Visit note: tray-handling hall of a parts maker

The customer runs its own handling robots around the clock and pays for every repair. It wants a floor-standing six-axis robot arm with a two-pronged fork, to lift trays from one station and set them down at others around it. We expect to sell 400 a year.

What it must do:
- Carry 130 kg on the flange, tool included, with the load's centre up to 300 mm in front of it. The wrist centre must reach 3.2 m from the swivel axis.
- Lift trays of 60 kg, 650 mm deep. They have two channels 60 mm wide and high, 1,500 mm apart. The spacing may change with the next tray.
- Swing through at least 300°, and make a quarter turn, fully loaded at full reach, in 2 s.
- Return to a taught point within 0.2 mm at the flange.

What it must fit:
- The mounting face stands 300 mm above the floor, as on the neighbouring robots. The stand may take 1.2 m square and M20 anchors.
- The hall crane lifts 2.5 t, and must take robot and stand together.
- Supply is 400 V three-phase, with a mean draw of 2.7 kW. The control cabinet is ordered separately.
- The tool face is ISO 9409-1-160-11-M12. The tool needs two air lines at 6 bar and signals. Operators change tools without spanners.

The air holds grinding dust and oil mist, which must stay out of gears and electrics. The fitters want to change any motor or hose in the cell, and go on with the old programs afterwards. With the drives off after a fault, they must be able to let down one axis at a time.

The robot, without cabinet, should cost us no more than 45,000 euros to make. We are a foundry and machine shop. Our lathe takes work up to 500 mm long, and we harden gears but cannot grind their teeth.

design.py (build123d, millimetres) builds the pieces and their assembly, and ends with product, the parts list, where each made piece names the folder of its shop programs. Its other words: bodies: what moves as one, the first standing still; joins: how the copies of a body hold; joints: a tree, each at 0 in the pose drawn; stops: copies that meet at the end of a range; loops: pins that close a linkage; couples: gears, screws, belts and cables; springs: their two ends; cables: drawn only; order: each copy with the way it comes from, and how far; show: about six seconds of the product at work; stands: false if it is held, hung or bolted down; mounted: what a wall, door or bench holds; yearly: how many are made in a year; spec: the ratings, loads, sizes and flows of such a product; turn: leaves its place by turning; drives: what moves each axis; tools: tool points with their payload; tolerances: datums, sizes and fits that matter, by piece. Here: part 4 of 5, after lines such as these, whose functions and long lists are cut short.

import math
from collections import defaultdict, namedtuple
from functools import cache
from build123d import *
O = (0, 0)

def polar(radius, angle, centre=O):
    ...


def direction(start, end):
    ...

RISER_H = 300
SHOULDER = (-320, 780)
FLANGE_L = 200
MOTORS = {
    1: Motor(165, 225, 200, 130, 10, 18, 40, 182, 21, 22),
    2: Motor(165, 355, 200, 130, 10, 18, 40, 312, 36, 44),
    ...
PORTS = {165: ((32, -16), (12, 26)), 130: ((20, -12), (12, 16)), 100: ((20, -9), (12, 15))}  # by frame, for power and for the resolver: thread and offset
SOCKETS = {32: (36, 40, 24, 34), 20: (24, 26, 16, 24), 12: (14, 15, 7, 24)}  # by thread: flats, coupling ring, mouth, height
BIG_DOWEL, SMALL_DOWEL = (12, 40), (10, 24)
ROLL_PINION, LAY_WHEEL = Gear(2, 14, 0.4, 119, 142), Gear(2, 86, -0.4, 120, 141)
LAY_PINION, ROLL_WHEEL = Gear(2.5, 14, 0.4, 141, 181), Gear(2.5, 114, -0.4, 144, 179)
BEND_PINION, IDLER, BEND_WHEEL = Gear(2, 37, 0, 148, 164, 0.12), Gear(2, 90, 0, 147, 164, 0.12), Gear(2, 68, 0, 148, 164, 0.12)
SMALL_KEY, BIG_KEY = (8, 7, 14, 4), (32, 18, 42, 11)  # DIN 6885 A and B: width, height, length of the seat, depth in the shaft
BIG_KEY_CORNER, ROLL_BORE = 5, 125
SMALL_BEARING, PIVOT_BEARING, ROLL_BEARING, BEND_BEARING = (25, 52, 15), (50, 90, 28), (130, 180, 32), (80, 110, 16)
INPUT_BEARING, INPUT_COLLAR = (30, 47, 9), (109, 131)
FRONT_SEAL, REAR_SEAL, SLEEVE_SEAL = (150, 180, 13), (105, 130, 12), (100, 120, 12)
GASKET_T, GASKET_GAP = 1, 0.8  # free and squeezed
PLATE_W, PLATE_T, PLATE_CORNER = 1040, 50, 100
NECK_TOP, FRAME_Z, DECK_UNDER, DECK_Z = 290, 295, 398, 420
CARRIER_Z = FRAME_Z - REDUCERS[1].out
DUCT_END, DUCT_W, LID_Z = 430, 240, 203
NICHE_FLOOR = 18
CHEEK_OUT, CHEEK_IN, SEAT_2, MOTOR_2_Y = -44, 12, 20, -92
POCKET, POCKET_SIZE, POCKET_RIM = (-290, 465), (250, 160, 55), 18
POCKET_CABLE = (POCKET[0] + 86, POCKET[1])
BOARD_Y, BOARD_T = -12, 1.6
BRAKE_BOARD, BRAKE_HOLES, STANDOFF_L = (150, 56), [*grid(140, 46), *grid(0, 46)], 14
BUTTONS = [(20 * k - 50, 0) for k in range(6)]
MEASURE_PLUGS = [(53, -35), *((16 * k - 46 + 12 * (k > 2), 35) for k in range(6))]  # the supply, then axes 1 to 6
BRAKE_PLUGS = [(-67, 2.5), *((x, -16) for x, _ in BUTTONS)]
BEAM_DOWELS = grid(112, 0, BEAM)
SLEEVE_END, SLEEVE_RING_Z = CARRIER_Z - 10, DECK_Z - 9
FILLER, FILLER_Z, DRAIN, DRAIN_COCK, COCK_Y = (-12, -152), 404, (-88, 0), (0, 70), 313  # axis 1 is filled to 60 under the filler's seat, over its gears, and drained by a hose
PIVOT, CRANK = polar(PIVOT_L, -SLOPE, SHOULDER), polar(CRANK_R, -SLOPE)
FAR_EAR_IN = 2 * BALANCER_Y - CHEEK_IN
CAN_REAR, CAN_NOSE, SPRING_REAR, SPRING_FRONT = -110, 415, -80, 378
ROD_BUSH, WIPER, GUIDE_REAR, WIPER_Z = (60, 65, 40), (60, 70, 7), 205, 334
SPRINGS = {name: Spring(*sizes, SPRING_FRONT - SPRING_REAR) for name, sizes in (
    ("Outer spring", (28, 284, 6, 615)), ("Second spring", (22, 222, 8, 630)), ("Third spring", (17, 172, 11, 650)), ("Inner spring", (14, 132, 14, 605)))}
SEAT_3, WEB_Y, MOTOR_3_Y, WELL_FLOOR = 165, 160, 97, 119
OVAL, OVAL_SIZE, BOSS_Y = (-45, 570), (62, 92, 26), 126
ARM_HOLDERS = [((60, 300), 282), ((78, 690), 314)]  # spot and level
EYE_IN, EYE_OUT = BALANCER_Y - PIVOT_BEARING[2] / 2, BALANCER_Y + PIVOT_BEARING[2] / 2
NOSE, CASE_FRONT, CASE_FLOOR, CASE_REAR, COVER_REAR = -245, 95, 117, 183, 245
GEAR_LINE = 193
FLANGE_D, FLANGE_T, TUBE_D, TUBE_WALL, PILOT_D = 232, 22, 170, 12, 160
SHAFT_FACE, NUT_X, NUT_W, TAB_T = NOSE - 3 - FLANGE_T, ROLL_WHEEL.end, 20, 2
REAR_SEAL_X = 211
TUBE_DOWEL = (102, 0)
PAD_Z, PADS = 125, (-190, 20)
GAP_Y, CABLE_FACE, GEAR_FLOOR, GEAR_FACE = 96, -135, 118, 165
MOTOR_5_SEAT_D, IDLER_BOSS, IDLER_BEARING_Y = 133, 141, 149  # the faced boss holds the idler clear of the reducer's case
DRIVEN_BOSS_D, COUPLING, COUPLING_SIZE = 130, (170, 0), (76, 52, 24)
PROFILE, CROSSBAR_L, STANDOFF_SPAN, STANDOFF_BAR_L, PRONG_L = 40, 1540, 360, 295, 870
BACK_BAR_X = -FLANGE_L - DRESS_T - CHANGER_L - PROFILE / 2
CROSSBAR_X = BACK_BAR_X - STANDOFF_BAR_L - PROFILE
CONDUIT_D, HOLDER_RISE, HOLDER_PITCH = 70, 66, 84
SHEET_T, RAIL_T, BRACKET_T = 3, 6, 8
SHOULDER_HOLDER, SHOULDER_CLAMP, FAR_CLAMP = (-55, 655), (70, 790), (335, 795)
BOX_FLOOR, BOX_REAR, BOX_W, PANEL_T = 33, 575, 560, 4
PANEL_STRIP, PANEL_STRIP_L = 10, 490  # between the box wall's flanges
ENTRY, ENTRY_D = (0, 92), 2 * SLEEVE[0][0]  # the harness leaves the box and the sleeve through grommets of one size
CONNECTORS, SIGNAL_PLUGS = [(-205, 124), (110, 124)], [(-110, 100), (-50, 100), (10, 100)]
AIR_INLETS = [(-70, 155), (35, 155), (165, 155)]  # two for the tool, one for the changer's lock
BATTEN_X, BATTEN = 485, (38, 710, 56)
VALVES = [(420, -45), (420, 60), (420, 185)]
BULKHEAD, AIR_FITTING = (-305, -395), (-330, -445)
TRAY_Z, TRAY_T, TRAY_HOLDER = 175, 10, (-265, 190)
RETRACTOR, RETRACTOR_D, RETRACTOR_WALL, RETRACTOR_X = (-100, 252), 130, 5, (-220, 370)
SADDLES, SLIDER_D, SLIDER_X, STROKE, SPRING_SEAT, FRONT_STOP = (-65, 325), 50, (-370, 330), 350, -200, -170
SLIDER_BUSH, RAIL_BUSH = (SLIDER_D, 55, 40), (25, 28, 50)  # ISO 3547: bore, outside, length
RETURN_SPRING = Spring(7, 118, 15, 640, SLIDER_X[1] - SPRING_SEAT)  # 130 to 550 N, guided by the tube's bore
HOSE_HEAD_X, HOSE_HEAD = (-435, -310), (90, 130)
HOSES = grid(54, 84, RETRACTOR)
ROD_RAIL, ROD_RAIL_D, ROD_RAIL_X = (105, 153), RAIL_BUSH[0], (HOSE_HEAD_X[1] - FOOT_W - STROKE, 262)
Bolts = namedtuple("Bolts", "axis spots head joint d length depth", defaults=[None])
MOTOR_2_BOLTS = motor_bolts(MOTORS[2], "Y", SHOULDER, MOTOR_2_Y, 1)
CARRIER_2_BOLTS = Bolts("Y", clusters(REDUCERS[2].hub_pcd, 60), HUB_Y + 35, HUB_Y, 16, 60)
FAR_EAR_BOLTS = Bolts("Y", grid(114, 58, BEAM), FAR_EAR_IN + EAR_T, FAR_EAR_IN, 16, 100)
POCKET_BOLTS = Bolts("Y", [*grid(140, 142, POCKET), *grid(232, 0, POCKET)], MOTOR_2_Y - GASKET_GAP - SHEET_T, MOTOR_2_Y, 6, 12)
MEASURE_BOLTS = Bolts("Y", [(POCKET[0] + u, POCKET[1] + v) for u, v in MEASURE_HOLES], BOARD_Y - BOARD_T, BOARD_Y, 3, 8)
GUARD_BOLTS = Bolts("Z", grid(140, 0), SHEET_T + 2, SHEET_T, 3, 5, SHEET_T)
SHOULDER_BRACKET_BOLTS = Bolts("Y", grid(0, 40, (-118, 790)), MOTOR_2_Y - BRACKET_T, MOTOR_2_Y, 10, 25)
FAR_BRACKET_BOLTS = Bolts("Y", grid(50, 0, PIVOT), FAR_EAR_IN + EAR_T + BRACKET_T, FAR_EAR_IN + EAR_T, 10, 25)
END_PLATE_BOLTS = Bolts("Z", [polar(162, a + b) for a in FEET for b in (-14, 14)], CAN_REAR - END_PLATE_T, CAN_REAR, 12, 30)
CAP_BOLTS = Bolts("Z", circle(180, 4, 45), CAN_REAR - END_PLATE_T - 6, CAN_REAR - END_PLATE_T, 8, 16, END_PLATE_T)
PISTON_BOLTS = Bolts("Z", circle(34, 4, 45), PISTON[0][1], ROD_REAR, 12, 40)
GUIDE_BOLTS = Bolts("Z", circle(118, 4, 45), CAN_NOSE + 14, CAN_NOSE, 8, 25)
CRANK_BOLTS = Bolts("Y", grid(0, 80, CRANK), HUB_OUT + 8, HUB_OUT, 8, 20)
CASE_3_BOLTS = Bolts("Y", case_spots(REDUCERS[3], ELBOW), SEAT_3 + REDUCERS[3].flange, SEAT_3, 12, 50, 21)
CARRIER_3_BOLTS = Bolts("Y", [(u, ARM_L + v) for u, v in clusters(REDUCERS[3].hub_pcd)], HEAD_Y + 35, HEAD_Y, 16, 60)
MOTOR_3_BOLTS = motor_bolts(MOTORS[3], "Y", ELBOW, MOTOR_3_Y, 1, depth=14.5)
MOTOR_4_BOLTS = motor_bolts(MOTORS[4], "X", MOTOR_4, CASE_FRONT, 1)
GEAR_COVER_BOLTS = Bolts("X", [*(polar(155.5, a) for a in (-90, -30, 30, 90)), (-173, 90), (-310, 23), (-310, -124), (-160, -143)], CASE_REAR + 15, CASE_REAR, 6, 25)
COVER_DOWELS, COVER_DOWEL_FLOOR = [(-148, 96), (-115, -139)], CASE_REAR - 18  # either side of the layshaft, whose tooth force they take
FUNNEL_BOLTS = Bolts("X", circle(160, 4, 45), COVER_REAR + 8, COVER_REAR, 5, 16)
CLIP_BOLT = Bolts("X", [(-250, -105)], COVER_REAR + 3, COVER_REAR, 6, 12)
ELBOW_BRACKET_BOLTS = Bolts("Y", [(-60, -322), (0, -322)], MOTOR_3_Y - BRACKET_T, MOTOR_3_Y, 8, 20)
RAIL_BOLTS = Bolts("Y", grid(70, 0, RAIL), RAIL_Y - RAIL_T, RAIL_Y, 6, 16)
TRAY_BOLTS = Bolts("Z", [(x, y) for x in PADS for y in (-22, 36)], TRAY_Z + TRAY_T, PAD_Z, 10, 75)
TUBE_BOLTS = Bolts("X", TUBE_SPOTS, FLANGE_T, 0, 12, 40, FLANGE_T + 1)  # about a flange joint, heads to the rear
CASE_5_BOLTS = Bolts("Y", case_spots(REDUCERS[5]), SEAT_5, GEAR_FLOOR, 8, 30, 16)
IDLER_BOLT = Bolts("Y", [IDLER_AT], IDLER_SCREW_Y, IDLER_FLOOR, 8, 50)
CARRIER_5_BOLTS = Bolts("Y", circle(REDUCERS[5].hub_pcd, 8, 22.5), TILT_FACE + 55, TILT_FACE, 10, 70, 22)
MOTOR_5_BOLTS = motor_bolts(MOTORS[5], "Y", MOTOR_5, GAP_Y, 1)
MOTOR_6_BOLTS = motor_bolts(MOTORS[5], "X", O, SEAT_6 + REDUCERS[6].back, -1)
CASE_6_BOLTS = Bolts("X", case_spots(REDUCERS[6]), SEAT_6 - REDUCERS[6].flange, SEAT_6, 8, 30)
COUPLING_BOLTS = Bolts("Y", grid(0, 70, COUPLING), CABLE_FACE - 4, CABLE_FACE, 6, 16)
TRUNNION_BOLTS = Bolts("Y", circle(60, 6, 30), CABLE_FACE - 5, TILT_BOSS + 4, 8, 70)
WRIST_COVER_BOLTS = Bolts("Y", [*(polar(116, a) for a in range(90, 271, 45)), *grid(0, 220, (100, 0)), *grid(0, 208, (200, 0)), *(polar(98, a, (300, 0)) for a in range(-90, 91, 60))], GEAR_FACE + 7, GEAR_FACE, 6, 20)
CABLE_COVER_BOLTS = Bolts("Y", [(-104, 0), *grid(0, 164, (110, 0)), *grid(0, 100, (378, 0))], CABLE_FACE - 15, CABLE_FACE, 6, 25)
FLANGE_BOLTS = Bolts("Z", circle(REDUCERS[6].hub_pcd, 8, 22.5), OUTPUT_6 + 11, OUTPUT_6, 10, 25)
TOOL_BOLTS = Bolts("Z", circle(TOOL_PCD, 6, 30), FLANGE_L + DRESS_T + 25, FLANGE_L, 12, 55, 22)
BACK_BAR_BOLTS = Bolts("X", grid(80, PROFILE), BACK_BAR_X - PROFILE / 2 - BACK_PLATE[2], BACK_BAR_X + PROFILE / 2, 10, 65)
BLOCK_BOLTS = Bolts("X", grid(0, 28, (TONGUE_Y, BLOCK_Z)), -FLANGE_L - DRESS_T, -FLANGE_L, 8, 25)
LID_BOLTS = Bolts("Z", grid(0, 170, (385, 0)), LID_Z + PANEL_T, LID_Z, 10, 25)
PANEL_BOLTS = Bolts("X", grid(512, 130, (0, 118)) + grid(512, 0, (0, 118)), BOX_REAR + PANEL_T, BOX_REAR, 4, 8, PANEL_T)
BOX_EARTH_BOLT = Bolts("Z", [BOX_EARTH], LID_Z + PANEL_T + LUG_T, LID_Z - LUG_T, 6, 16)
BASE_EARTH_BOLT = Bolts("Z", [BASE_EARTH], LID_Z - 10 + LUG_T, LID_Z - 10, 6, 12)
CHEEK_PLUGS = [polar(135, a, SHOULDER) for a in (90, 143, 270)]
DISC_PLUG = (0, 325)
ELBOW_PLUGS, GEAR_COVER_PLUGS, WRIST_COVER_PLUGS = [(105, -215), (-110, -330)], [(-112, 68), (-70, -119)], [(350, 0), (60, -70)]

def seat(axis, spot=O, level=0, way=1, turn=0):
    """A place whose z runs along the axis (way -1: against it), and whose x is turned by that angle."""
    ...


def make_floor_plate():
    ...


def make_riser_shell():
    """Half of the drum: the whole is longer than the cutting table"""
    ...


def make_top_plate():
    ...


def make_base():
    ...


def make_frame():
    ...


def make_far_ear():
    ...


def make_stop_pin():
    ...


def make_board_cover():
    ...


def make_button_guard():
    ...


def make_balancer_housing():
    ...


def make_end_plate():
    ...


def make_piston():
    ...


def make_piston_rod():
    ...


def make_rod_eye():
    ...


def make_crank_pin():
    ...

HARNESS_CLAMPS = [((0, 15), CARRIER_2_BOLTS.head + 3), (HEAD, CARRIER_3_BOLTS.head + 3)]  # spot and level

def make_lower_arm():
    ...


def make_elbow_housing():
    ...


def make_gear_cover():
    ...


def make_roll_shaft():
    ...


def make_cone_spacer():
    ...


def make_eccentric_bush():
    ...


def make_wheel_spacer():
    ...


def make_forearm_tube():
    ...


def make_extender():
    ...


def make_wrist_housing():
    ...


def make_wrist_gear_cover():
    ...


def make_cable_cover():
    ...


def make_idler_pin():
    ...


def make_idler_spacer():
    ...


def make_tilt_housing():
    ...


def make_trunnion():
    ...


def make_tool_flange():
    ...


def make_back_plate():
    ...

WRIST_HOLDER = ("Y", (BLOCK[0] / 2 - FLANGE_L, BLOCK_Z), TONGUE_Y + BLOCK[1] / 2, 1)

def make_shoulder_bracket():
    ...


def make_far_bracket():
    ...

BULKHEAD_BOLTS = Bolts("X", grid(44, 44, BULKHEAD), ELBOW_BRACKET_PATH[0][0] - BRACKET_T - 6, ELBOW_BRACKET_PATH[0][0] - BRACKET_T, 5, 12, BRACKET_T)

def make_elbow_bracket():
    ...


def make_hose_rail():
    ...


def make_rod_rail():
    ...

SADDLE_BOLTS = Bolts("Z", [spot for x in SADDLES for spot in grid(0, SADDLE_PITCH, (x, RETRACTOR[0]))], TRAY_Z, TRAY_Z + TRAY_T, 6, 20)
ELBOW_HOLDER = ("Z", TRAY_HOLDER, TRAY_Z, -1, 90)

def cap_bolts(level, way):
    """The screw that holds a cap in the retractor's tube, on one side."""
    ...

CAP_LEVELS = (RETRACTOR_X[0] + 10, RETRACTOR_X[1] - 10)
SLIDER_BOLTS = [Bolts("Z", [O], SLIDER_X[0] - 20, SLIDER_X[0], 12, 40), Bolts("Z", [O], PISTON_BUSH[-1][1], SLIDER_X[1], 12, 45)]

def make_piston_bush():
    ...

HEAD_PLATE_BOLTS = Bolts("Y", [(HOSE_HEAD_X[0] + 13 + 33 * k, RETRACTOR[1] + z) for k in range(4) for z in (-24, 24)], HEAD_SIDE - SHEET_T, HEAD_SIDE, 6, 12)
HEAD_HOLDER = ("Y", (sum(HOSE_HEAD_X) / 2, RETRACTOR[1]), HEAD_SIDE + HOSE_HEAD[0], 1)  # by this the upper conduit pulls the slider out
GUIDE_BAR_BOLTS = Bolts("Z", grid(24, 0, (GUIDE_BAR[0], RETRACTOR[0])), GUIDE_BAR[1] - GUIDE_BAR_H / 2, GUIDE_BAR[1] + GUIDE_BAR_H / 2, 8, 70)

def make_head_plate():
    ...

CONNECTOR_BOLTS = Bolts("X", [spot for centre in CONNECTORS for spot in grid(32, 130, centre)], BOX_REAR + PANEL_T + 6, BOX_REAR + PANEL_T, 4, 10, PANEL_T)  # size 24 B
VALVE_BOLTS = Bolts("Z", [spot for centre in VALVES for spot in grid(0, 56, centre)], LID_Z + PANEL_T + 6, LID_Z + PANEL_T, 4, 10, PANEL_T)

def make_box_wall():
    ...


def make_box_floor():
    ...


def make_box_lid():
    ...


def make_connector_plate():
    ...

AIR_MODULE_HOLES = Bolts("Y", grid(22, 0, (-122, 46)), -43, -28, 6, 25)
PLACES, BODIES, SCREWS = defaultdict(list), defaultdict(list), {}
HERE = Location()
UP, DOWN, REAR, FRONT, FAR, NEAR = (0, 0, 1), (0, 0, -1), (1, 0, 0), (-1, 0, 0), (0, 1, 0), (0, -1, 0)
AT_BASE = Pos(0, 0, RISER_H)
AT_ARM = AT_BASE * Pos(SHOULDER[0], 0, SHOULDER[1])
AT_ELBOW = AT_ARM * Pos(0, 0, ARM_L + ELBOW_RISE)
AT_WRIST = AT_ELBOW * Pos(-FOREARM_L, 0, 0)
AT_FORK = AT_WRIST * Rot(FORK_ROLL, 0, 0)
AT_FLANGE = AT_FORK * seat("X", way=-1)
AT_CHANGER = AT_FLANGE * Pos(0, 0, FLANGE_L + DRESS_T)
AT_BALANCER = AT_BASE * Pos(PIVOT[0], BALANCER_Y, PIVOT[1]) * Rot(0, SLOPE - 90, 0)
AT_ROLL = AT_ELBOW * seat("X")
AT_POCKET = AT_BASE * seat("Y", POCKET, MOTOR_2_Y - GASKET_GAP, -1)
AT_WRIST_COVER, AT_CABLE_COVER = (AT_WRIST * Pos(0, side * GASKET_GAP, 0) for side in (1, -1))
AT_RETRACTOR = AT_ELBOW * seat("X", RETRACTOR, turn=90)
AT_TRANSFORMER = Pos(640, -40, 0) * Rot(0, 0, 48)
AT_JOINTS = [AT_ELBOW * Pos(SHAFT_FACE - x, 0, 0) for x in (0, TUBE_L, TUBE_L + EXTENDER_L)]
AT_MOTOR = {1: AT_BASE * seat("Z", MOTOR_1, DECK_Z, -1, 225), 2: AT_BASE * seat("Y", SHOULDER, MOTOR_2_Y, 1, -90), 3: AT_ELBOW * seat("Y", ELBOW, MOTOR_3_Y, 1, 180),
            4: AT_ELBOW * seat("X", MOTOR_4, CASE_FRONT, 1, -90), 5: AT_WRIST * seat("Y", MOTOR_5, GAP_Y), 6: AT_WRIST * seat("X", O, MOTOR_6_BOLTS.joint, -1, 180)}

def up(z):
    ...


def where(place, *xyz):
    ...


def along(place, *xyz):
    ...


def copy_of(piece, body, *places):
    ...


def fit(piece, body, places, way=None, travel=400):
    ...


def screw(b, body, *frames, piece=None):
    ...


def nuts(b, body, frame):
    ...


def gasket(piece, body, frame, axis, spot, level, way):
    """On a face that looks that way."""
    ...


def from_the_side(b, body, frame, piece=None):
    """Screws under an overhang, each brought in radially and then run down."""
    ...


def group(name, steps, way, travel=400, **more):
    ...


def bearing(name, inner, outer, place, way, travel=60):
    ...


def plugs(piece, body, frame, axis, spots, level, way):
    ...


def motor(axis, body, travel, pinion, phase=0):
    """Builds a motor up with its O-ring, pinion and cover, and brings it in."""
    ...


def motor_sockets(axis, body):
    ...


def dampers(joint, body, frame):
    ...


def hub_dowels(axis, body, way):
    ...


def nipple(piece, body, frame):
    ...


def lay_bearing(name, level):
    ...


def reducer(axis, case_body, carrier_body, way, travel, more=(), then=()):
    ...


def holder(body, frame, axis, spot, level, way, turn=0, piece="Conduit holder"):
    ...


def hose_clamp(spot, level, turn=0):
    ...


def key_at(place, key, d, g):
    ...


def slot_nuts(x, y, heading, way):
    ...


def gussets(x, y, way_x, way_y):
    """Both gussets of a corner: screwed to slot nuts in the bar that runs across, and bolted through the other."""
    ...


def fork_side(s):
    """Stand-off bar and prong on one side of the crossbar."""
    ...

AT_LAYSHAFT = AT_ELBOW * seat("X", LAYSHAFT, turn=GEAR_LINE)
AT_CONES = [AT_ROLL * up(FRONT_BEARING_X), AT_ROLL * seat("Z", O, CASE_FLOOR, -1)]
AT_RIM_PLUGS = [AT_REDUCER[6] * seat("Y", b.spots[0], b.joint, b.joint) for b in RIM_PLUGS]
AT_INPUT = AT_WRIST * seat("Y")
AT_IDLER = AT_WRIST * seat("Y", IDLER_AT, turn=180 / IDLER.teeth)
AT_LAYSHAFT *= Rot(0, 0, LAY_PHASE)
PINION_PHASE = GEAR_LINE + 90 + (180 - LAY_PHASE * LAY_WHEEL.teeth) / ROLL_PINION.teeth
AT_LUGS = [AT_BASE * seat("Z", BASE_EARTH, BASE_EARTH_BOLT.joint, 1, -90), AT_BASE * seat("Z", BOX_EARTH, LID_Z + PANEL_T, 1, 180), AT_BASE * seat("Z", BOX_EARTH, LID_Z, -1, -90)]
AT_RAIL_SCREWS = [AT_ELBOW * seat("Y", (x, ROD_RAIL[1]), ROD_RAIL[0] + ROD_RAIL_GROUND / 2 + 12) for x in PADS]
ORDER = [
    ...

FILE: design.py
    *group("balancer", [
        fit("Balancer housing", "balancer", AT_BALANCER),
        *group("guide", [fit("Guide tube", "balancer", AT_BALANCER), *(fit(piece, "balancer", AT_BALANCER * up(z), along(AT_BALANCER, *way)) for piece, z, way in (
            ("Rod bush", GUIDE_REAR, DOWN), ("Rod bush", WIPER_Z - ROD_BUSH[2], UP), ("Rod wiper", WIPER_Z, UP)))], along(AT_BALANCER, *UP)), screw(GUIDE_BOLTS, "balancer", AT_BALANCER),
        *[fit(name, "balancer", AT_BALANCER * up(SPRING_REAR), along(AT_BALANCER, *DOWN), 550) for name in SPRINGS],
        *group("piston", [fit("Piston rod", "rod", AT_BALANCER), fit("Piston", "rod", AT_BALANCER, along(AT_BALANCER, *DOWN)), screw(PISTON_BOLTS, "rod", AT_BALANCER)], along(AT_BALANCER, *DOWN), 600),
        fit("End plate", "balancer", AT_BALANCER, along(AT_BALANCER, *DOWN)), screw(END_PLATE_BOLTS, "balancer", AT_BALANCER, piece="Painted screw M12x30"),
        fit("Balancer cap", "balancer", AT_BALANCER * seat("Z", O, CAP_BOLTS.joint, -1), along(AT_BALANCER, *DOWN)), screw(CAP_BOLTS, "balancer", AT_BALANCER, piece="Painted screw M8x16"),
        fit("Rod eye", "rod", AT_BALANCER, along(AT_BALANCER, *UP)), nipple("Rod eye", "rod", AT_BALANCER), bearing("Pivot bearing", "lower arm", "rod", AT_ARM * seat("Y", CRANK, EYE_IN), FAR, 250)], FAR, 500),
    fit("Dowel 25", "frame", [AT_BASE * seat("Y", spot, FAR_EAR_IN - 30) for spot in BEAM_DOWELS], FAR),
    *group("far ear", [fit("Far ear", "frame", AT_BASE), bearing("Pivot bearing", "balancer", "frame", AT_BASE * seat("Y", PIVOT, FAR_EAR_IN), NEAR)], FAR), screw(FAR_EAR_BOLTS, "frame", AT_BASE), nipple("Far ear", "frame", AT_BASE),
    {"put": copy_of("Lower arm", "lower arm", AT_ARM), "path": [[0, 8, 0], [-300, 0, 300], [0, 500, 0]]}, hub_dowels(2, "lower arm", FAR), screw(CARRIER_2_BOLTS, "lower arm", AT_ARM),
    fit("Crank pin", "lower arm", AT_ARM * seat("Y", CRANK), FAR), screw(CRANK_BOLTS, "lower arm", AT_ARM),
    fit("Oval plug", "lower arm", AT_ARM * seat("Y", OVAL, 154), NEAR),
    *motor(2, "frame", 300, "Input gear 2"), screw(MOTOR_2_BOLTS, "frame", AT_BASE, piece="Painted screw M10x30"), *motor_sockets(2, "frame"),
    plugs("Painted oil plug", "frame", AT_BASE, "Y", CHEEK_PLUGS, MOTOR_2_Y + 10, -1), plugs("Painted oil plug", "frame", AT_BASE, "Z", [FILLER], FILLER_Z, 1), plugs("Oil plug", "frame", AT_BASE, "Y", [DISC_PLUG], -238, -1),

    # Axes 3 and 4
    *group("elbow", [
        fit("Elbow housing", "elbow", AT_ELBOW), *(fit("Roll bearing outer", "elbow", at, way) for at, way in zip(AT_CONES, (FRONT, REAR))),
        *group("roll shaft", [fit("Roll shaft", "forearm", AT_ROLL), fit("Front seal", "elbow", AT_ROLL * up(NOSE + 1), REAR, 500),
                              fit("Roll bearing inner", "forearm", AT_CONES[0], REAR, 500), fit("Cone spacer", "forearm", AT_ROLL, REAR, 500)], FRONT, 600),
        fit("Roll bearing inner", "forearm", AT_CONES[1], REAR), fit("Wheel spacer", "forearm", AT_ROLL, REAR), *lay_bearing("front lay bearing", CASE_FLOOR - SMALL_BEARING[2]),
        {"put": copy_of("Big key", "forearm", key_at(AT_ROLL, BIG_KEY, ROLL_BORE, ROLL_WHEEL)), "path": [[0, 15, 0], [150, 0, 0]]},
        # The layshaft gets its inner rings on the bench, and goes in together with the roll wheel, in mesh
        *group("layshaft", [
            fit("Layshaft", "layshaft", AT_LAYSHAFT), fit("Small key", "layshaft", key_at(AT_LAYSHAFT, SMALL_KEY, 30, LAY_WHEEL), along(AT_LAYSHAFT, *REAR)), fit("Lay wheel", "layshaft", AT_LAYSHAFT, FRONT),
            fit("Lay bearing inner", "layshaft", AT_LAYSHAFT * seat("Z", O, CASE_FLOOR, -1), FRONT, 60), fit("Lay bearing inner", "layshaft", AT_LAYSHAFT * up(CASE_REAR), REAR, 60),
            fit("Roll wheel", "forearm", AT_ROLL, along(AT_ROLL, *polar(-1, GEAR_LINE), 0), 20)], REAR),
        fit("Tab washer", "forearm", AT_ROLL * up(NUT_X), REAR), fit("Lock nut", "forearm", AT_ROLL * up(NUT_X + TAB_T), REAR),
        *lay_bearing("rear lay bearing", CASE_REAR), fit("Dowel 12", "elbow", AT_ELBOW * seat("X", COVER_DOWELS[0], COVER_DOWEL_FLOOR), REAR),
        fit("Diamond dowel 12", "elbow", AT_ELBOW * seat("X", COVER_DOWELS[1], COVER_DOWEL_FLOOR + BIG_DOWEL[1], -1, direction(*COVER_DOWELS)), REAR),
        *group("gear cover", [fit("Gear cover", "elbow", AT_ELBOW), fit("Rear seal", "elbow", AT_ROLL * seat("Z", O, REAR_SEAL_X + REAR_SEAL[2], -1), FRONT)], REAR), screw(GEAR_COVER_BOLTS, "elbow", AT_ELBOW),
        fit("Funnel", "elbow", AT_ROLL, REAR), screw(FUNNEL_BOLTS, "elbow", AT_ELBOW),
        fit("Cable clip", "elbow", AT_ELBOW * seat("X", CLIP_BOLT.spots[0], COVER_REAR), REAR), screw(CLIP_BOLT, "elbow", AT_ELBOW),
        plugs("Oil plug", "elbow", AT_ELBOW, "X", GEAR_COVER_PLUGS, COVER_REAR - 4.5, 1), plugs("Oil plug", "elbow", AT_ELBOW, "Y", ELBOW_PLUGS, MOTOR_3_Y + 9, -1),
        *reducer(3, "elbow", "lower arm", FAR, 200), screw(CASE_3_BOLTS, "elbow", AT_ELBOW),
        *motor(3, "elbow", 550, "Input gear 3"), screw(MOTOR_3_BOLTS, "elbow", AT_ELBOW, piece="Painted screw M10x30"), *motor_sockets(3, "elbow"),
        *motor(4, "elbow", 400, "Roll pinion", PINION_PHASE), screw(MOTOR_4_BOLTS, "elbow", AT_ELBOW), *motor_sockets(4, "elbow"),
        *dampers("Elbow", "elbow", AT_ELBOW)], NEAR, 600), hub_dowels(3, "lower arm", FAR), screw(CARRIER_3_BOLTS, "lower arm", AT_ARM),
    # Forearm
    fit("Diamond dowel 10", "forearm", AT_JOINTS[0] * seat("X", TUBE_DOWEL, -12), FRONT), fit("Forearm tube", "forearm", AT_JOINTS[0], FRONT), *from_the_side(TUBE_BOLTS._replace(head=-FLANGE_T), "forearm", AT_JOINTS[0], "Painted screw M12x40"),
    fit("Diamond dowel 10", "forearm", AT_JOINTS[1] * seat("X", TUBE_DOWEL, -12), FRONT), fit("Extender", "forearm", AT_JOINTS[1], FRONT), *from_the_side(TUBE_BOLTS, "forearm", AT_JOINTS[1], "Painted screw M12x40"),
    fit("Diamond dowel 10", "forearm", AT_JOINTS[2] * seat("X", TUBE_DOWEL, -12), FRONT),
    # Axes 5 and 6
    *group("wrist", [
        fit("Wrist housing", "forearm", AT_WRIST), *motor(5, "forearm", 350, "Bend pinion", 180), screw(MOTOR_5_BOLTS, "forearm", AT_WRIST), *motor_sockets(5, "forearm"),
        *group("tilt", [fit("Tilt housing", "tilt", AT_WRIST), hub_dowels(5, "tilt", FAR), *reducer(6, "tilt", "flange", FRONT, 100), screw(CASE_6_BOLTS, "tilt", AT_WRIST),
                        *(fit("Rim plug", "tilt", at, along(at, *UP), 20) for at in AT_RIM_PLUGS),
                        *motor(6, "tilt", 300, "Input gear 6"), screw(MOTOR_6_BOLTS, "tilt", AT_WRIST)], FRONT),
        *reducer(5, "forearm", "tilt", FAR, 150, copy_of("Input shaft 5", "input", AT_INPUT) + copy_of("Input bearing 5", "tilt", AT_INPUT * up(INPUT_COLLAR[0] - INPUT_BEARING[2]), AT_INPUT * up(INPUT_COLLAR[1]))),
        screw(CASE_5_BOLTS, "forearm", AT_WRIST), screw(CARRIER_5_BOLTS, "tilt", AT_WRIST),
        bearing("Bend bearing", "tilt", "forearm", AT_WRIST * seat("Y", O, CABLE_FACE), NEAR), fit("Trunnion", "tilt", AT_INPUT, NEAR), screw(TRUNNION_BOLTS, "tilt", AT_WRIST),
        fit("Wrist coupling", "forearm", AT_WRIST * seat("Y", COUPLING, CABLE_FACE, -1), NEAR), screw(COUPLING_BOLTS, "forearm", AT_WRIST),
        {"put": copy_of("Small key", "input", key_at(AT_INPUT, SMALL_KEY, 25, BEND_WHEEL)), "path": [[10, 0, 0], [0, 60, 0]]}, fit("Bend wheel", "input", AT_INPUT, FAR),
        fit("Idler spacer", "forearm", AT_IDLER, FAR),
        *group("idler", [fit("Idler", "idler", AT_IDLER), bearing("Idler bearing", "forearm", "idler", AT_IDLER * up(IDLER_BEARING_Y), FAR)], FAR), fit("Idler pin", "forearm", AT_IDLER, FAR), screw(IDLER_BOLT, "forearm", AT_WRIST),
        gasket("Wrist gasket", "forearm", AT_WRIST, "Y", O, GEAR_FACE, 1), fit("Wrist gear cover", "forearm", AT_WRIST_COVER, FAR), screw(WRIST_COVER_BOLTS, "forearm", AT_WRIST_COVER),
        plugs("Oil plug", "forearm", AT_WRIST_COVER, "Y", WRIST_COVER_PLUGS, GEAR_FACE + 15, 1),
        gasket("Cable gasket", "forearm", AT_WRIST, "Y", O, CABLE_FACE, -1), fit("Cable cover", "forearm", AT_CABLE_COVER, NEAR), screw(CABLE_COVER_BOLTS, "forearm", AT_CABLE_COVER),
        *group("tool flange", [fit("Tool flange", "flange", AT_FLANGE), hub_dowels(6, "flange", REAR)], FRONT), screw(FLANGE_BOLTS, "flange", AT_FLANGE)], FRONT), *from_the_side(TUBE_BOLTS, "forearm", AT_JOINTS[2], "Painted screw M12x40"),
    # Boards
    plugs("Grommet", "frame", AT_BASE, "Y", [POCKET_CABLE], NICHE_FLOOR, 1), fit("Measurement board", "frame", AT_BASE * seat("Y", POCKET, BOARD_Y, -1), NEAR), screw(MEASURE_BOLTS, "frame", AT_BASE),
    *group("board cover", [
        fit("Board cover", "frame", AT_POCKET), fit("Standoff", "frame", [AT_POCKET * seat("Z", spot, SHEET_T, -1) for spot in BRAKE_HOLES], NEAR),
        gasket("Board gasket", "frame", AT_BASE, "Y", POCKET, MOTOR_2_Y - GASKET_GAP, 1),
        *group("brake board", [fit("Brake board", "frame", AT_POCKET * up(SHEET_T - STANDOFF_L - BOARD_T)), fit("Push button", "frame", [AT_POCKET * Pos(*spot, SHEET_T - STANDOFF_L) for spot in BUTTONS], NEAR)], FAR),
        screw(Bolts("Z", BRAKE_HOLES, SHEET_T - STANDOFF_L - BOARD_T, SHEET_T - STANDOFF_L, 3, 8), "frame", AT_POCKET),
        fit("Button guard", "frame", AT_POCKET, NEAR), screw(GUARD_BOLTS, "frame", AT_POCKET)], NEAR), screw(POCKET_BOLTS, "frame", AT_BASE, piece="Painted screw M6x12"),
    # Connection box
    *group("box", [fit("Box wall", "ground", AT_BASE), fit("Box floor", "ground", AT_BASE, DOWN), fit("Box lid", "ground", AT_BASE, UP)], REAR), screw(LID_BOLTS, "ground", AT_BASE),
    plugs("Harness grommet", "ground", AT_BASE, "X", [ENTRY], DUCT_END + 2 + PANEL_T, 1),
    fit("Earth lug", "ground", AT_LUGS[:2], UP, 20), screw(BASE_EARTH_BOLT, "ground", AT_BASE), screw(BOX_EARTH_BOLT, "ground", AT_BASE), fit("Earth lug", "ground", AT_LUGS[2], DOWN, 20), nuts(BOX_EARTH_BOLT, "ground", AT_BASE),
    fit("Panel strip", "ground", [AT_BASE * Pos(BOX_REAR - PANEL_STRIP / 2, 0, z) for z in (LID_Z - PANEL_STRIP / 2, BOX_FLOOR + PANEL_STRIP / 2)], REAR),
    fit("Connector plate", "ground", AT_BASE, REAR), screw(PANEL_BOLTS, "ground", AT_BASE),
    fit("Power connector", "ground", [AT_BASE * seat("X", spot, CONNECTOR_BOLTS.joint) for spot in CONNECTORS], REAR), screw(CONNECTOR_BOLTS, "ground", AT_BASE),
    plugs("Socket", "ground", AT_BASE, "X", SIGNAL_PLUGS, CONNECTOR_BOLTS.joint, 1), plugs("Air fitting", "ground", AT_BASE, "X", AIR_INLETS, CONNECTOR_BOLTS.joint, 1),
    plugs("Air valve", "ground", AT_BASE, "Z", VALVES, VALVE_BOLTS.joint, 1), screw(VALVE_BOLTS, "ground", AT_BASE),
    fit("Batten", "ground", AT_BASE * Pos(BATTEN_X, 0, VALVE_BOLTS.joint + BATTEN[2] / 2), REAR), fit("Transformer", "ground", AT_TRANSFORMER, REAR),
    # Dress pack
    *group("shoulder bracket", [fit("Shoulder bracket", "frame", AT_BASE), *holder("frame", AT_BASE, "Y", SHOULDER_HOLDER, SHOULDER_BRACKET_BOLTS.head, -1),
                                *hose_clamp(SHOULDER_CLAMP, SHOULDER_BRACKET_BOLTS.head)], NEAR), screw(SHOULDER_BRACKET_BOLTS, "frame", AT_BASE),
    *group("far bracket", [fit("Far bracket", "frame", AT_BASE), *hose_clamp(FAR_CLAMP, FAR_BRACKET_BOLTS.joint, 90)], FAR), screw(FAR_BRACKET_BOLTS, "frame", AT_BASE),
    *[s for spot, level in ARM_HOLDERS for s in holder("lower arm", AT_ARM, "Y", spot, level, 1, 90)],
    *[s for spot, level in HARNESS_CLAMPS for s in holder("lower arm", AT_ARM, "Y", spot, level, 1, 90, "Harness clamp")],
    fit("Elbow bracket", "elbow", AT_ELBOW, NEAR, 600), screw(ELBOW_BRACKET_BOLTS, "elbow", AT_ELBOW),
    fit("Bulkhead", "elbow", AT_ELBOW * seat("X", BULKHEAD, BULKHEAD_BOLTS.joint, -1), FRONT), screw(BULKHEAD_BOLTS, "elbow", AT_ELBOW),
    plugs("Air fitting", "elbow", AT_ELBOW, "X", [AIR_FITTING], BULKHEAD_BOLTS.joint, -1),
    fit("Hose rail", "elbow", AT_ELBOW, UP), screw(RAIL_BOLTS, "elbow", AT_ELBOW),
    fit("Retractor foot", "elbow", [AT_ELBOW * Pos(x, 0, 0) for x in PADS], UP),
    *group("retractor", [
        fit("Retractor tube", "elbow", AT_RETRACTOR), *[fit("Saddle", "elbow", AT_ELBOW * Pos(x, RETRACTOR[0], TRAY_Z + TRAY_T), way) for x, way in zip(SADDLES, (FRONT, REAR))],
        fit("Front cap", "elbow", AT_RETRACTOR, FRONT), fit("Slider bush", "elbow", AT_RETRACTOR * up(SPRING_SEAT - SLIDER_BUSH[2]), FRONT),
        fit("Return spring", "elbow", AT_RETRACTOR * up(SLIDER_X[1] - RETURN_SPRING.fitted), REAR, 600),
        *group("slider", [fit("Slider", "slider", AT_RETRACTOR), fit("Slider piston", "slider", AT_RETRACTOR, REAR),
                          fit("Piston bush", "slider", AT_RETRACTOR, REAR), screw(SLIDER_BOLTS[1], "slider", AT_RETRACTOR)], REAR, 900),
        fit("Rear cap", "elbow", AT_RETRACTOR, REAR), *[screw(cap_bolts(level, way), "elbow", AT_RETRACTOR) for level in CAP_LEVELS for way in (1, -1)],
        fit("Hose head", "slider", AT_ELBOW, FRONT), screw(SLIDER_BOLTS[0], "slider", AT_RETRACTOR), fit("Head plate", "slider", AT_ELBOW, NEAR), screw(HEAD_PLATE_BOLTS, "slider", AT_ELBOW, piece="Bright screw M6x12"),
        *holder("slider", AT_ELBOW, *HEAD_HOLDER), fit("Guide bar", "slider", AT_ELBOW, DOWN), screw(GUIDE_BAR_BOLTS, "slider", AT_ELBOW),
        fit("Rail bush", "slider", AT_ELBOW * seat("X", ROD_RAIL, HOSE_HEAD_X[1], -1), FRONT),
        fit("Retractor tray", "elbow", AT_ELBOW, DOWN), screw(SADDLE_BOLTS, "elbow", AT_ELBOW), *holder("elbow", AT_ELBOW, *ELBOW_HOLDER)], UP), screw(TRAY_BOLTS, "elbow", AT_ELBOW),
    fit("Rod rail", "elbow", AT_ELBOW * seat("X", ROD_RAIL), REAR, 1100), fit("Set screw", "elbow", AT_RAIL_SCREWS, FAR),
    # Tool
    fit("Dress plate", "flange", AT_WRIST, FRONT), fit("Tool changer", "flange", AT_CHANGER, FRONT), screw(TOOL_BOLTS, "flange", AT_FLANGE),
    fit("Air module", "flange", AT_CHANGER * seat("Y", (-122, 46), -28, -1), along(AT_CHANGER, *NEAR)), screw(AIR_MODULE_HOLES, "flange", AT_CHANGER),
    fit("Holder block", "flange", AT_WRIST, DOWN), screw(BLOCK_BOLTS, "flange", AT_WRIST), *holder("flange", AT_WRIST, *WRIST_HOLDER),
    fit("Back bar", "flange", AT_FORK * seat("Y", (BACK_BAR_X, 0)), FRONT), fit("Back plate", "flange", AT_FORK * seat("X", O, BACK_BAR_BOLTS.head), FRONT), screw(BACK_BAR_BOLTS, "flange", AT_FORK),
    *[slot_nuts(BACK_BAR_X, s * STANDOFF_SPAN / 2, (0, -s, 0), (0, s, 0)) for s in (-1, 1)],
    *group("fork", [fit("Crossbar", "flange", AT_FORK * seat("Y", (CROSSBAR_X, 0))), *fork_side(-1), *fork_side(1)], FRONT),
    *[g for s in (-1, 1) for g in gussets(BACK_BAR_X, s * STANDOFF_SPAN / 2, -1, -s)],
]


# ---------------------------------------------------------------- Cables and hoses

Stop = namedtuple("Stop", "body at heading")


def on(body, place, *points):
    """Points of a route; a fourth value fixes the heading there."""
    return [Stop(body, Vector(where(place, *p[:3])), Vector(along(place, *p[3])) if len(p) > 3 else None) for p in points]


def headed(route):
    legs = [(b.at - a.at).normalized() for a, b in zip(route, route[1:])]
    return [s._replace(heading=(a + b if s.heading is None else s.heading).normalized()) for s, a, b in zip(route, [legs[0], *legs], [*legs, legs[-1]])]


def lane(route, spot):
    """One cable's way in a bundle."""
    side, stops = Vector(FAR), []
    for s in headed(route):
        side = (side - s.heading * side.dot(s.heading)).normalized()
        stops.append(s._replace(at=s.at + side * spot[0] + s.heading.cross(side) * spot[1]))
    return stops


def cable(d, finish, route):
    return {"d": d, "finish": finish, "through": [[s.body, [round(v, 1) for v in s.at], [round(v, 3) for v in s.heading]] for s in headed(route)]}


def laid(sizes):
    """Each cable's spot in a bundle: the first lies in the middle, the others side by side round it."""
    (core, _), *others = sizes.items()
    girth = sum(d for _, d in others)
    return {core: O, **{name: polar(girth / 5.8, 360 * (sum(e for _, e in others[:k]) + d / 2) / girth) for k, (name, d) in enumerate(others)}}


def leads(*axes):
    return {(axis, kind): d for axis in axes for kind, d in ((POWER, POWER_D[axis]), (RESOLVER, 6), (BRAKE, 3.5))}


def plugged(axis, body, kind):
    m = MOTORS[min(axis, 5)]
    d, offset = PORTS[m.frame][kind == RESOLVER]
    mouth, height = SOCKETS[d][2:]
    return on(body, AT_MOTOR[axis], *((m.frame / 2 + x, offset, mouth * {POWER: 0.15, BRAKE: -0.31, RESOLVER: 0}[kind] - m.plug, FRONT) for x in ((40, -3) if axis == 6 else (height + 4, 12))))


POWER, BRAKE, RESOLVER = 1, 0, -1
POWER_D, POWER_PINS = {1: 11.5, 2: 15, 3: 13, 4: 9, 5: 9, 6: 9}, {1: -46, 2: -31, 3: -15, 4: -2, 5: 10, 6: 22}
AIR_LINES = {"air 0": 6, "air 1": 6}
LOCK_LINE = {"air 2": 6}  # for the tool changer's lock
BASE_LANES = laid({**{(axis, POWER): POWER_D[axis] for axis in (2, 3, 4, 5, 6)}, **AIR_LINES, "brakes": 6, "bus": 6, (1, POWER): POWER_D[1], "tool 0": 12, "tool 1": 8, "tool 2": 8, **LOCK_LINE})
ARM_LANES, WRIST_LANES = laid({**leads(3, 4, 5, 6), **AIR_LINES, **LOCK_LINE}), laid({"filler": 0, **leads(5, 6)})

# The harness where it runs inside
IN_BASE = (on("ground", AT_BASE, *((DUCT_END + x, *ENTRY, FRONT) for x in (14, -10)), (250, 0, 68), (90, 0, 56, FRONT), (0, 0, SLEEVE_END - 4, UP))
           + on("frame", AT_BASE, (0, 0, DECK_Z - 12, UP), (0, 0, DECK_Z + 14, UP)))
AT_CLAMPS = [[(x, y + HOLDER_RISE, z + u, UP) for u in (-16, 16)] for (x, z), y in HARNESS_CLAMPS]
# Harness and conduit pass the lower arm's head in the one sector that the arm never sweeps
UP_THE_ARM = (on("frame", AT_BASE, (-32, 68, 508), (-150, 240, 496), (-255, 345, 570), (-318, 350, 680))
              + on("lower arm", AT_ARM, (0, 255, -72), *AT_CLAMPS[0], (-20, 200, 130), (-65, 200, 320), (-42, 226, 640), (-20, 250, 900), (-15, 325, 1005), (-10, 385, 1130), *AT_CLAMPS[1], (-5, 388, 1345))
              + on("elbow", AT_ELBOW, (-120, 425, -90), (-255, 345, -20), (-272, 190, -25), (-290, 90, -135), (-270, -40, -165)))
TO_THE_WRIST = on("elbow", AT_ELBOW, (-235, -190, -140), (-160, -305, -135), (-40, -345, -170), (80, -350, -200), (190, -325, -200), (239, -250, -191, (0.2, 1, 0)), (300, -130, -175), (335, -30, -90), (270, 0, -22, FRONT), (120, 0, -20, FRONT)) + on("forearm", AT_WRIST, (560, 0, 0, FRONT))
OUT_OF_POCKET = on("frame", AT_BASE, (POCKET_CABLE[0], -12, POCKET_CABLE[1], (0.05, 1, 0)), (POCKET_CABLE[0], NICHE_FLOOR + 72, POCKET_CABLE[1], FAR))


def coupled(kind, end):
    return on("forearm", AT_WRIST, (COUPLING[0] + end * COUPLING_SIZE[0] / 2, CABLE_FACE - COUPLING_SIZE[2] / 2, {POWER: 8, BRAKE: 17, RESOLVER: -14}[kind], FRONT))


def branch(axis, kind):
    """From the sleeve or the boards to a motor's socket, or for axis 6 to its coupling."""
    trunk = lane(UP_THE_ARM, ARM_LANES[axis, kind])[(kind != POWER) * 2:] if axis > 2 else []
    trunk += lane(TO_THE_WRIST, WRIST_LANES[axis, kind]) if axis > 4 else []
    z = {POWER: 8, BRAKE: -1, RESOLVER: -7}[kind]
    last = {1: on("frame", AT_BASE, (-22, -110, 490 + z), (-40, -215, 500 + z), (-42, -262, 555 + z)),
            2: on("frame", AT_BASE, (-40, -110, 530), (-62, -250, 575), (-120, -325, 530), (-195, -365, 480), (-290, -395, 530)) if kind == POWER else on("frame", AT_BASE, (-85, -100, 500 + z), (-190, -250, 565 + z), (-295, -375, 595 + z)),
            3: on("elbow", AT_ELBOW, (-215, -125, -190 + z)), 4: on("elbow", AT_ELBOW, (-215, -165, -205 + z), (-145, -235, -210 + z)), 5: [],
            6: on("forearm", AT_WRIST, (420, -25, z), (365, -75, z), (315, -122, z))}[axis]
    return trunk + last + (coupled(kind, 1) if axis == 6 else plugged(axis, ("frame", "frame", "elbow", "elbow", "forearm")[axis - 1], kind))


def flying_lead(kind):
    """From the coupling, which grips it, in a slack loop under the cover and through the trunnion to motor 6."""
    gland = plugged(6, "tilt", kind)
    x, _, z = gland[0].at - AT_WRIST.position
    y, over, swing = {POWER: (-158, -158, 28), BRAKE: (-151, -151, 28), RESOLVER: (-145, -152, -28)}[kind]
    return (coupled(kind, -1) + on("forearm", AT_WRIST, (50, y, z + 2 * swing, FRONT), (x - 31, y, z + 2 * swing, FRONT), (x - 60, y, z + swing, (0, 0, -swing)), (x - 31, over, z, REAR), (x, over + 31, z, FAR)) + gland)


def from_connector(k, z):
    return on("ground", AT_BASE, (CONNECTOR_BOLTS.joint - 24, CONNECTORS[k][0], CONNECTORS[k][1] + z, (-1, -CONNECTORS[k][0] / 600, 0)))


def from_panel(spot):
    return on("ground", AT_BASE, (CONNECTOR_BOLTS.joint - 7, *spot, FRONT))


def from_measurement_board(k, angle):
    x, z = POCKET[0] + MEASURE_PLUGS[k][0], POCKET[1] + MEASURE_PLUGS[k][1]
    return on("frame", AT_BASE, (x, BOARD_Y - 5, z, NEAR), ((x + POCKET_CABLE[0]) / 2, BOARD_Y - 44 + 2 * k, (z + POCKET_CABLE[1]) / 2)) + lane(OUT_OF_POCKET, polar(9, angle))


def from_brake_board(k, angle):
    x, z = POCKET[0] + BRAKE_PLUGS[k][0], POCKET[1] + BRAKE_PLUGS[k][1]
    return on("frame", AT_BASE, (x, MOTOR_2_Y + 16, z, FAR), ((x + POCKET_CABLE[0]) / 2, BOARD_Y - 32, z)) + lane(OUT_OF_POCKET, polar(3.8 if k else 9, angle))


ROUND_THE_CHEEK = on("frame", AT_BASE, (-135, 150, 452, REAR), (-66, 85, 452, (0.1, -1, 0.1)), (-60, -10, 470))
TO_THE_CONDUIT = on("frame", AT_BASE, (-5, -5, 590), (30, -55, 680), (36, -130, 682), (-20, -166, 655, FRONT))
EARTH = "#9fb02c plastic"

HARNESS = [
    *(cable(d, "#c8501c plastic" if axis == 2 else "black rubber", from_connector(0, POWER_PINS[axis]) + lane(IN_BASE, BASE_LANES[axis, POWER]) + branch(axis, POWER)) for axis, d in POWER_D.items()),
    *(cable(6, "black rubber", from_measurement_board(axis, 45 * axis) + lane(ROUND_THE_CHEEK, (0, 7 * axis - 10)) * (axis < 3) + branch(axis, RESOLVER)) for axis in range(1, 7)),
    *(cable(3.5, "black rubber", from_brake_board(axis, 60 * axis) + lane(ROUND_THE_CHEEK, (6, 7 * axis - 10)) * (axis < 3) + branch(axis, BRAKE)) for axis in range(1, 7)),
    *(cable(d, "black rubber", flying_lead(kind)) for (_, kind), d in leads(6).items()),
    *(cable(6, "black rubber", start + lane(IN_BASE, BASE_LANES[name]) + on("frame", AT_BASE, (-45, 75, 418 + 8 * k), (-135, 165, 412 + 8 * k, FRONT)) + [s._replace(heading=-s.heading) for s in headed(board(0, 45 * k))[::-1]])
      for k, name, board, start in ((7, "brakes", from_brake_board, from_connector(0, 42)), (8, "bus", from_measurement_board, from_panel(SIGNAL_PLUGS[0])))),
    *(cable(d, "black rubber", start + lane(IN_BASE, BASE_LANES[f"tool {k}"]) + lane(TO_THE_CONDUIT, polar(8, 120 * k)))
      for k, (d, start) in enumerate(((12, from_connector(1, 0)), (8, from_panel(SIGNAL_PLUGS[1])), (8, from_panel(SIGNAL_PLUGS[2]))))),
    cable(16, "black rubber", on("ground", AT_BASE, (*DRAIN, CARRIER_Z - 66, DOWN), (DRAIN[0] + 18, 62, 32, (0.3, 1, 0)), (DRAIN_COCK[0], COCK_Y - 36, DRAIN_COCK[1], FAR))),  # the drain hose of axis 1
    cable(5, EARTH, from_connector(0, 50) + on("ground", AT_LUGS[2], (14, 0, 3, FRONT))),
    cable(5, EARTH, on("ground", AT_LUGS[1], (14, 0, 3, REAR), (80, 0, 8)) + on("ground", AT_LUGS[0], (14, 0, 5, (-1, 0, -0.3)))),
]

# The dress pack, in the floor's frame
GREY, TEAL, GREEN, RED, AMBER, BLACK = "#a9b0a6 plastic", "#56b3ae plastic", "#5fae3e plastic", "#b0503a plastic", "#b8602a plastic", "black rubber"
LOWER_END = (TRAY_HOLDER[0], TRAY_HOLDER[1] - 28, TRAY_Z - HOLDER_RISE)
UPPER_START = (HEAD_HOLDER[1][0] + 28, HEAD_HOLDER[2] + HOLDER_RISE, RETRACTOR[1])
LOWER_CONDUIT = (on("frame", HERE, (-20, -166, 955, FRONT), (-110, -166, 950), (-420, -162, 860), (-615, 10, 800), (-550, 270, 835))
                 + on("lower arm", HERE, (-290, 370, 1150), *((x + SHOULDER[0], y + HOLDER_RISE, z + SHOULDER[1] + RISER_H, UP) for (x, z), y in ARM_HOLDERS), (-255, 450, 2100), (-300, 490, 2360))
                 + on("elbow", AT_ELBOW, (-180, 450, 10), (LOWER_END[0], LOWER_END[1] + 70, LOWER_END[2], NEAR), (*LOWER_END, NEAR)))
UPPER_CONDUIT = (on("slider", AT_ELBOW, (*UPPER_START, FRONT), (UPPER_START[0] - 60, *UPPER_START[1:], FRONT), (-620, 112, 228), (-790, 185, 100)) + on("forearm", HERE, (-1350, 150, 2450), (-1590, 130, 2340))
                 + on("flange", HERE, (-1835, 90, 2210), (-2057, 46, 2105, (-1, 0, -0.1))))
HEAD_LOOPS = [(BLACK, 18, (-930, -160, 2735), (-990, -190, 2610), (-915, -210, 2510), (-790, -210, 2505), (-650, -190, 2600), (-570, -130, 2690)),
              (GREY, 18, (-950, -135, 2790), (-1015, -160, 2650), (-955, -180, 2535), (-825, -180, 2520), (-680, -170, 2595), (-590, -118, 2680)),
              (GREEN, 14, (-915, -105, 2715), (-965, -130, 2610), (-930, -135, 2525), (-830, -130, 2525), (-715, -135, 2595), (-626, -96, 2668)),
              (TEAL, 16, (-935, -105, 2765), (-1000, -135, 2610), (-955, -150, 2475), (-825, -150, 2460), (-695, -150, 2545), (-609, -108, 2668))]


def out_of_conduit(u, v):
    return on("elbow", AT_ELBOW, (LOWER_END[0] + u, LOWER_END[1], LOWER_END[2] + v, NEAR))


def head_loop(k, points):
    """From the lower conduit round the loop that pays out for the stroke, through the hose head and into the upper conduit."""
    (y, z), x = HOSES[k], HOSE_HEAD_X[1]
    end = (UPPER_START[0], UPPER_START[1] - 0.4 * (y - RETRACTOR[0]), UPPER_START[2] + 0.3 * (z - RETRACTOR[1]))
    return (out_of_conduit(*polar(20, (60, 120, 240, 180)[k])) + on("elbow", HERE, (points[-1][0] + 10, 0, 2704, NEAR), *points[:2:-1]) + on("slider", HERE, *points[2::-1])
            + on("slider", AT_ELBOW, (HOSE_HEAD_X[0], y, z, REAR), (x, y, z, REAR), (x + 38 + 20 * (k < 2), (y + end[1]) / 2, (z + end[2]) / 2, (0, 1, (end[2] - z) / 150)), (x, *end[1:], FRONT), (*end, FRONT)))


def air_line(k):
    """From an inlet on the box, with the harness to the elbow, and on in the open to the tool changer."""
    return (from_panel(AIR_INLETS[k]) + lane(IN_BASE, BASE_LANES[f"air {k}"]) + lane(UP_THE_ARM, ARM_LANES[f"air {k}"])[:-1] + on("elbow", HERE, (-600, -15 - 7 * k, 2375), (-660, -30 - 7 * k, 2292), (-845, -7 * k, 2230))
            + on("forearm", HERE, *THIN_HOSES[k][:4]) + on("flange", HERE, *THIN_HOSES[k][4:], (-2000, 125 + 7 * k, 2090), (-2130, 150 + 7 * k, 2270)) + into_changer(308 + 8 * k))


def into_changer(angle):
    return on("flange", AT_WRIST, *((-FLANGE_L - 45, *polar(r, angle)) for r in (150, 100)))


WRIST_LOOPS = [(GREY, 12, 285, (-2150, 40, 2040), (-2215, 0, 1940), (-2335, -60, 1915), (-2445, -100, 1995), (-2365, -110, 2135), (-2225, -30, 2280)),
               (GREY, 12, 295, (-2160, 55, 2055), (-2225, 15, 1968), (-2330, -45, 1945), (-2410, -80, 2010), (-2335, -85, 2135), (-2215, 50, 2290)),
               (TEAL, 10, 266, (-2135, 55, 2040), (-2120, 15, 1950), (-2155, -55, 1960), (-2160, -110, 2080), (-2150, -100, 2260)),
               (GREEN, 8, 275, (-2135, 30, 2060), (-2135, -10, 2010), (-2150, -55, 2040), (-2150, -50, 2250)),
               (BLACK, 12, 256, (-2160, -10, 2130), (-2195, -140, 2230), (-2240, -200, 2300), (-2205, -115, 2350))]
THIN_HOSES = [[(-1050, 30, 2260), (-1240, 60, 2355), (-1380, 60, 2360), (-1520, 40, 2290), (-1610, 30, 2090), (-1775, 30, 1950), (-1895, 30, 2000)],
              [(-1040, 20, 2275), (-1240, 40, 2365), (-1410, 20, 2345), (-1515, 15, 2215), (-1615, 10, 2050), (-1680, 10, 1960), (-1800, 10, 2015)],
              [(-1040, 12, 2262), (-1240, 28, 2353), (-1402, 12, 2332), (-1502, 10, 2208), (-1603, 8, 2040), (-1675, 10, 1946), (-1805, 14, 2002)]]
FLOOR_CABLES = [(GREY, 20, 0, (805, -100, 315), (740, 130, 120), (810, 470, 10)), (BLACK, 22, 1, (810, 165, 330), (850, 380, 90), (725, 665, 11)), (TEAL, 14, 2, (720, -40, 350), (840, 150, 190), (880, 330, 7)),
                (GREEN, 14, 3, (715, 10, 345), (830, 200, 170), (850, 400, 7)), (GREY, 14, 4, (700, 60, 310), (790, 160, 90), (910, 230, 7))]
BOX_OUTLETS = [*((CONNECTOR_BOLTS.joint + 156, y, z + 10, (1, 0, -0.36)) for y, z in CONNECTORS), *((CONNECTOR_BOLTS.joint + 12, *spot, REAR) for spot in SIGNAL_PLUGS)]
STRAP = [(BATTEN_X, -380, PLATE_T, UP), (BATTEN_X, -364, 551, UP), (BATTEN_X, -346, 569, FAR)]
DRESS = [
    cable(CONDUIT_D, "#1f2630 plastic", LOWER_CONDUIT), cable(CONDUIT_D, "#1f2630 plastic", UPPER_CONDUIT),
    *(cable(d, colour, head_loop(k, points)) for k, (colour, d, *points) in enumerate(HEAD_LOOPS)),
    *(cable(CONDUIT_D + 14, BLACK, [s._replace(at=s.at + s.heading * u) for u in (-30, 30)]) for s in headed(UPPER_CONDUIT)[4:6]),
    cable(46, BLACK, on("elbow", HERE, (-643, -293, 2434), (-647, -297, 2421))),
    cable(7, BLACK, out_of_conduit(0, 0) + on("elbow", AT_ELBOW, (-200, 84, 116), (-60, 90, 116), (42, 88, 114), (84, 78, 158), (180, 62, 163), (232, -20, 166), (266, -80, 115), (258, -114, 10), (252, -190, -150), (232, -262, -178, (-0.2, -1, 0)), (180, -322, -184))),
    cable(16, AMBER, out_of_conduit(*polar(20, 300)) + on("elbow", HERE, (-510, 100, 2648), (-430, 70, 2672), (-390, -20, 2712), (-425, -115, 2712), (-515, -165, 2690), (-595, -220, 2585), (-655, -290, 2435), (-650, -320, 2270), (-545, -325, 2145))
          + on("elbow", AT_ELBOW, *((BULKHEAD_BOLTS.joint - x, *AIR_FITTING, REAR) for x in (60, 12)))),
    cable(20, BLACK, out_of_conduit(*polar(20, 0)) + on("elbow", HERE, (-500, 104, 2668), (-405, 70, 2682), (-355, -20, 2700), (-390, -140, 2692), (-485, -185, 2665), (-570, -245, 2565), (-635, -300, 2420), (-635, -300, 2280), (-535, -300, 2190))
          + on("elbow", AT_ELBOW, (BULKHEAD_BOLTS.joint - 68, *BULKHEAD, REAR))),
    *(cable(d, colour, lane(on("flange", HERE, (-2040, 46, 2112), (-2070, 46, 2100)), polar(14, 5 * a)) + on("flange", HERE, *points) + into_changer(a)) for colour, d, a, *points in WRIST_LOOPS),
    cable(6, TEAL, on("flange", AT_CHANGER, (-122, -66, 46, NEAR), (-98, -102, 46), (-62, -78, 46, (0.6, 0.8, 0)))),
    *(cable(6, RED, air_line(k)) for k in range(len(VALVES))),
    # Two spare hoses, which ride on the balancer
    *(cable(16, BLACK, on("frame", AT_BASE, (SHOULDER_CLAMP[0] + u, -125, 750, UP), (SHOULDER_CLAMP[0] + u, -125, 812, UP), (80 + u, -62, 872, (0.25, 1, 0)))
            + on("balancer", AT_BASE, (170 + u, 70, 850), (215 + u, 190, 852), (225 + u, 330, 835 - u))
            + on("frame", AT_BASE, (FAR_CLAMP[0] - 26, 415, FAR_CLAMP[1] - u, REAR), (FAR_CLAMP[0] + 35, 415, FAR_CLAMP[1] - u, REAR))) for u in (-18, 18)),
    cable(20, BLACK, on("ground", AT_BASE, (VALVES[0][0] - 34, VALVES[0][1], VALVE_BOLTS.joint + 46, FRONT)) + on("ground", HERE, (310, -125, 565, NEAR), (335, -270, 555), (405, -410, 490), (510, -500, 385), (605, -480, 240), (760, -250, 14, (1, 0.8, -0.05)), (950, -115, 10))),
    *(cable(10, BLACK, on("ground", AT_BASE, *((x - 26, y + side * 10, VALVE_BOLTS.joint + 46, FAR) for (x, y), side in zip(pair, (1, -1))))) for pair in zip(VALVES, VALVES[1:])),
    *(cable(6, RED, on("ground", AT_BASE, (x + 34, y, VALVE_BOLTS.joint + 50, (1, 0, 1.5)), (x + 70, y, 276), (x + 195, y - 20, 228), (x + 205, inlet[0], 176), (CONNECTOR_BOLTS.joint + 12, *inlet, FRONT))) for (x, y), inlet in zip(VALVES, AIR_INLETS)),
    *(cable(d, colour, on("ground", AT_BASE, BOX_OUTLETS[k]) + on("ground", HERE, *points[:-1], (*points[-1], (0.2, 1, 0)))) for colour, d, k, *points in FLOOR_CABLES),
    cable(8, BLACK, on("ground", AT_TRANSFORMER, (92, 0, 30, REAR), (220, -30, 4, (1, -0.5, 0)), (300, -130, 4), (220, -210, 4), (130, -140, 4))),
    cable(5, "#6b6a3c plastic", on("ground", HERE, *STRAP, *((x, -y, z, (0, way[1], -way[2])) for x, y, z, way in STRAP[::-1]))),
]
CABLES = HARNESS + DRESS


def copies(name, piece):
    return [place * piece for place in PLACES[name]]


if __name__ == "__main__":
    assembly = Compound(children=[
        *copies("Base", make_base()),  # Base
        *copies("Frame", make_frame()),  # Frame
        *copies("Far ear", make_far_ear()),  # Far ear
        *copies("Balancer housing", make_balancer_housing()),  # Balancer housing
        *copies("Rod eye", make_rod_eye()),  # Rod eye
        *copies("Lower arm", make_lower_arm()),  # Lower arm
        *copies("Elbow housing", make_elbow_housing()),  # Elbow housing
        *copies("Forearm tube", make_forearm_tube()),  # Forearm tube
        *copies("Tilt housing", make_tilt_housing()),  # Tilt housing
        *copies("Extender", make_extender()),  # Extender
        *copies("Wrist housing", make_wrist_housing()),  # Wrist housing
        *copies("Gear cover", make_gear_cover()),  # Gear cover
        *copies("Wrist gear cover", make_wrist_gear_cover()),  # Wrist gear cover
        *copies("Cable cover", make_cable_cover()),  # Cable cover
        *copies("Floor plate", make_floor_plate()),  # Floor plate
        *copies("Riser shell", make_riser_shell()),  # Riser shell
        *copies("Top plate", make_top_plate()),  # Top plate
        *copies("End plate", make_end_plate()),  # End plate
        *copies("Board cover", make_board_cover()),  # Board cover
        *copies("Shoulder bracket", make_shoulder_bracket()),  # Shoulder bracket
        *copies("Far bracket", make_far_bracket()),  # Far bracket
        *copies("Button guard", make_button_guard()),  # Button guard
        *copies("Head plate", make_head_plate()),  # Head plate
        *copies("Box wall", make_box_wall()),  # Box wall
        *copies("Box floor", make_box_floor()),  # Box floor
        *copies("Box lid", make_box_lid()),  # Box lid
        *copies("Connector plate", make_connector_plate()),  # Connector plate
        *copies("Elbow bracket", make_elbow_bracket()),  # Elbow bracket
        *copies("Hose rail", make_hose_rail()),  # Hose rail
        *copies("Back plate", make_back_plate()),  # Back plate
        *copies("Piston", make_piston()),  # Piston
        *copies("Wheel spacer", make_wheel_spacer()),  # Wheel spacer
        *copies("Cone spacer", make_cone_spacer()),  # Cone spacer
        *copies("Eccentric bush", make_eccentric_bush()),  # Eccentric bush
        *copies("Idler spacer", make_idler_spacer()),  # Idler spacer
        *copies("Piston bush", make_piston_bush()),  # Piston bush
        *copies("Piston rod", make_piston_rod()),  # Piston rod
        *copies("Rod rail", make_rod_rail()),  # Rod rail
        *copies("Stop pin", make_stop_pin()),  # Stop pin
        *copies("Crank pin", make_crank_pin()),  # Crank pin
        *copies("Roll shaft", make_roll_shaft()),  # Roll shaft
        *copies("Trunnion", make_trunnion()),  # Trunnion
        *copies("Idler pin", make_idler_pin()),  # Idler pin
        *copies("Tool flange", make_tool_flange()),  # Tool flange
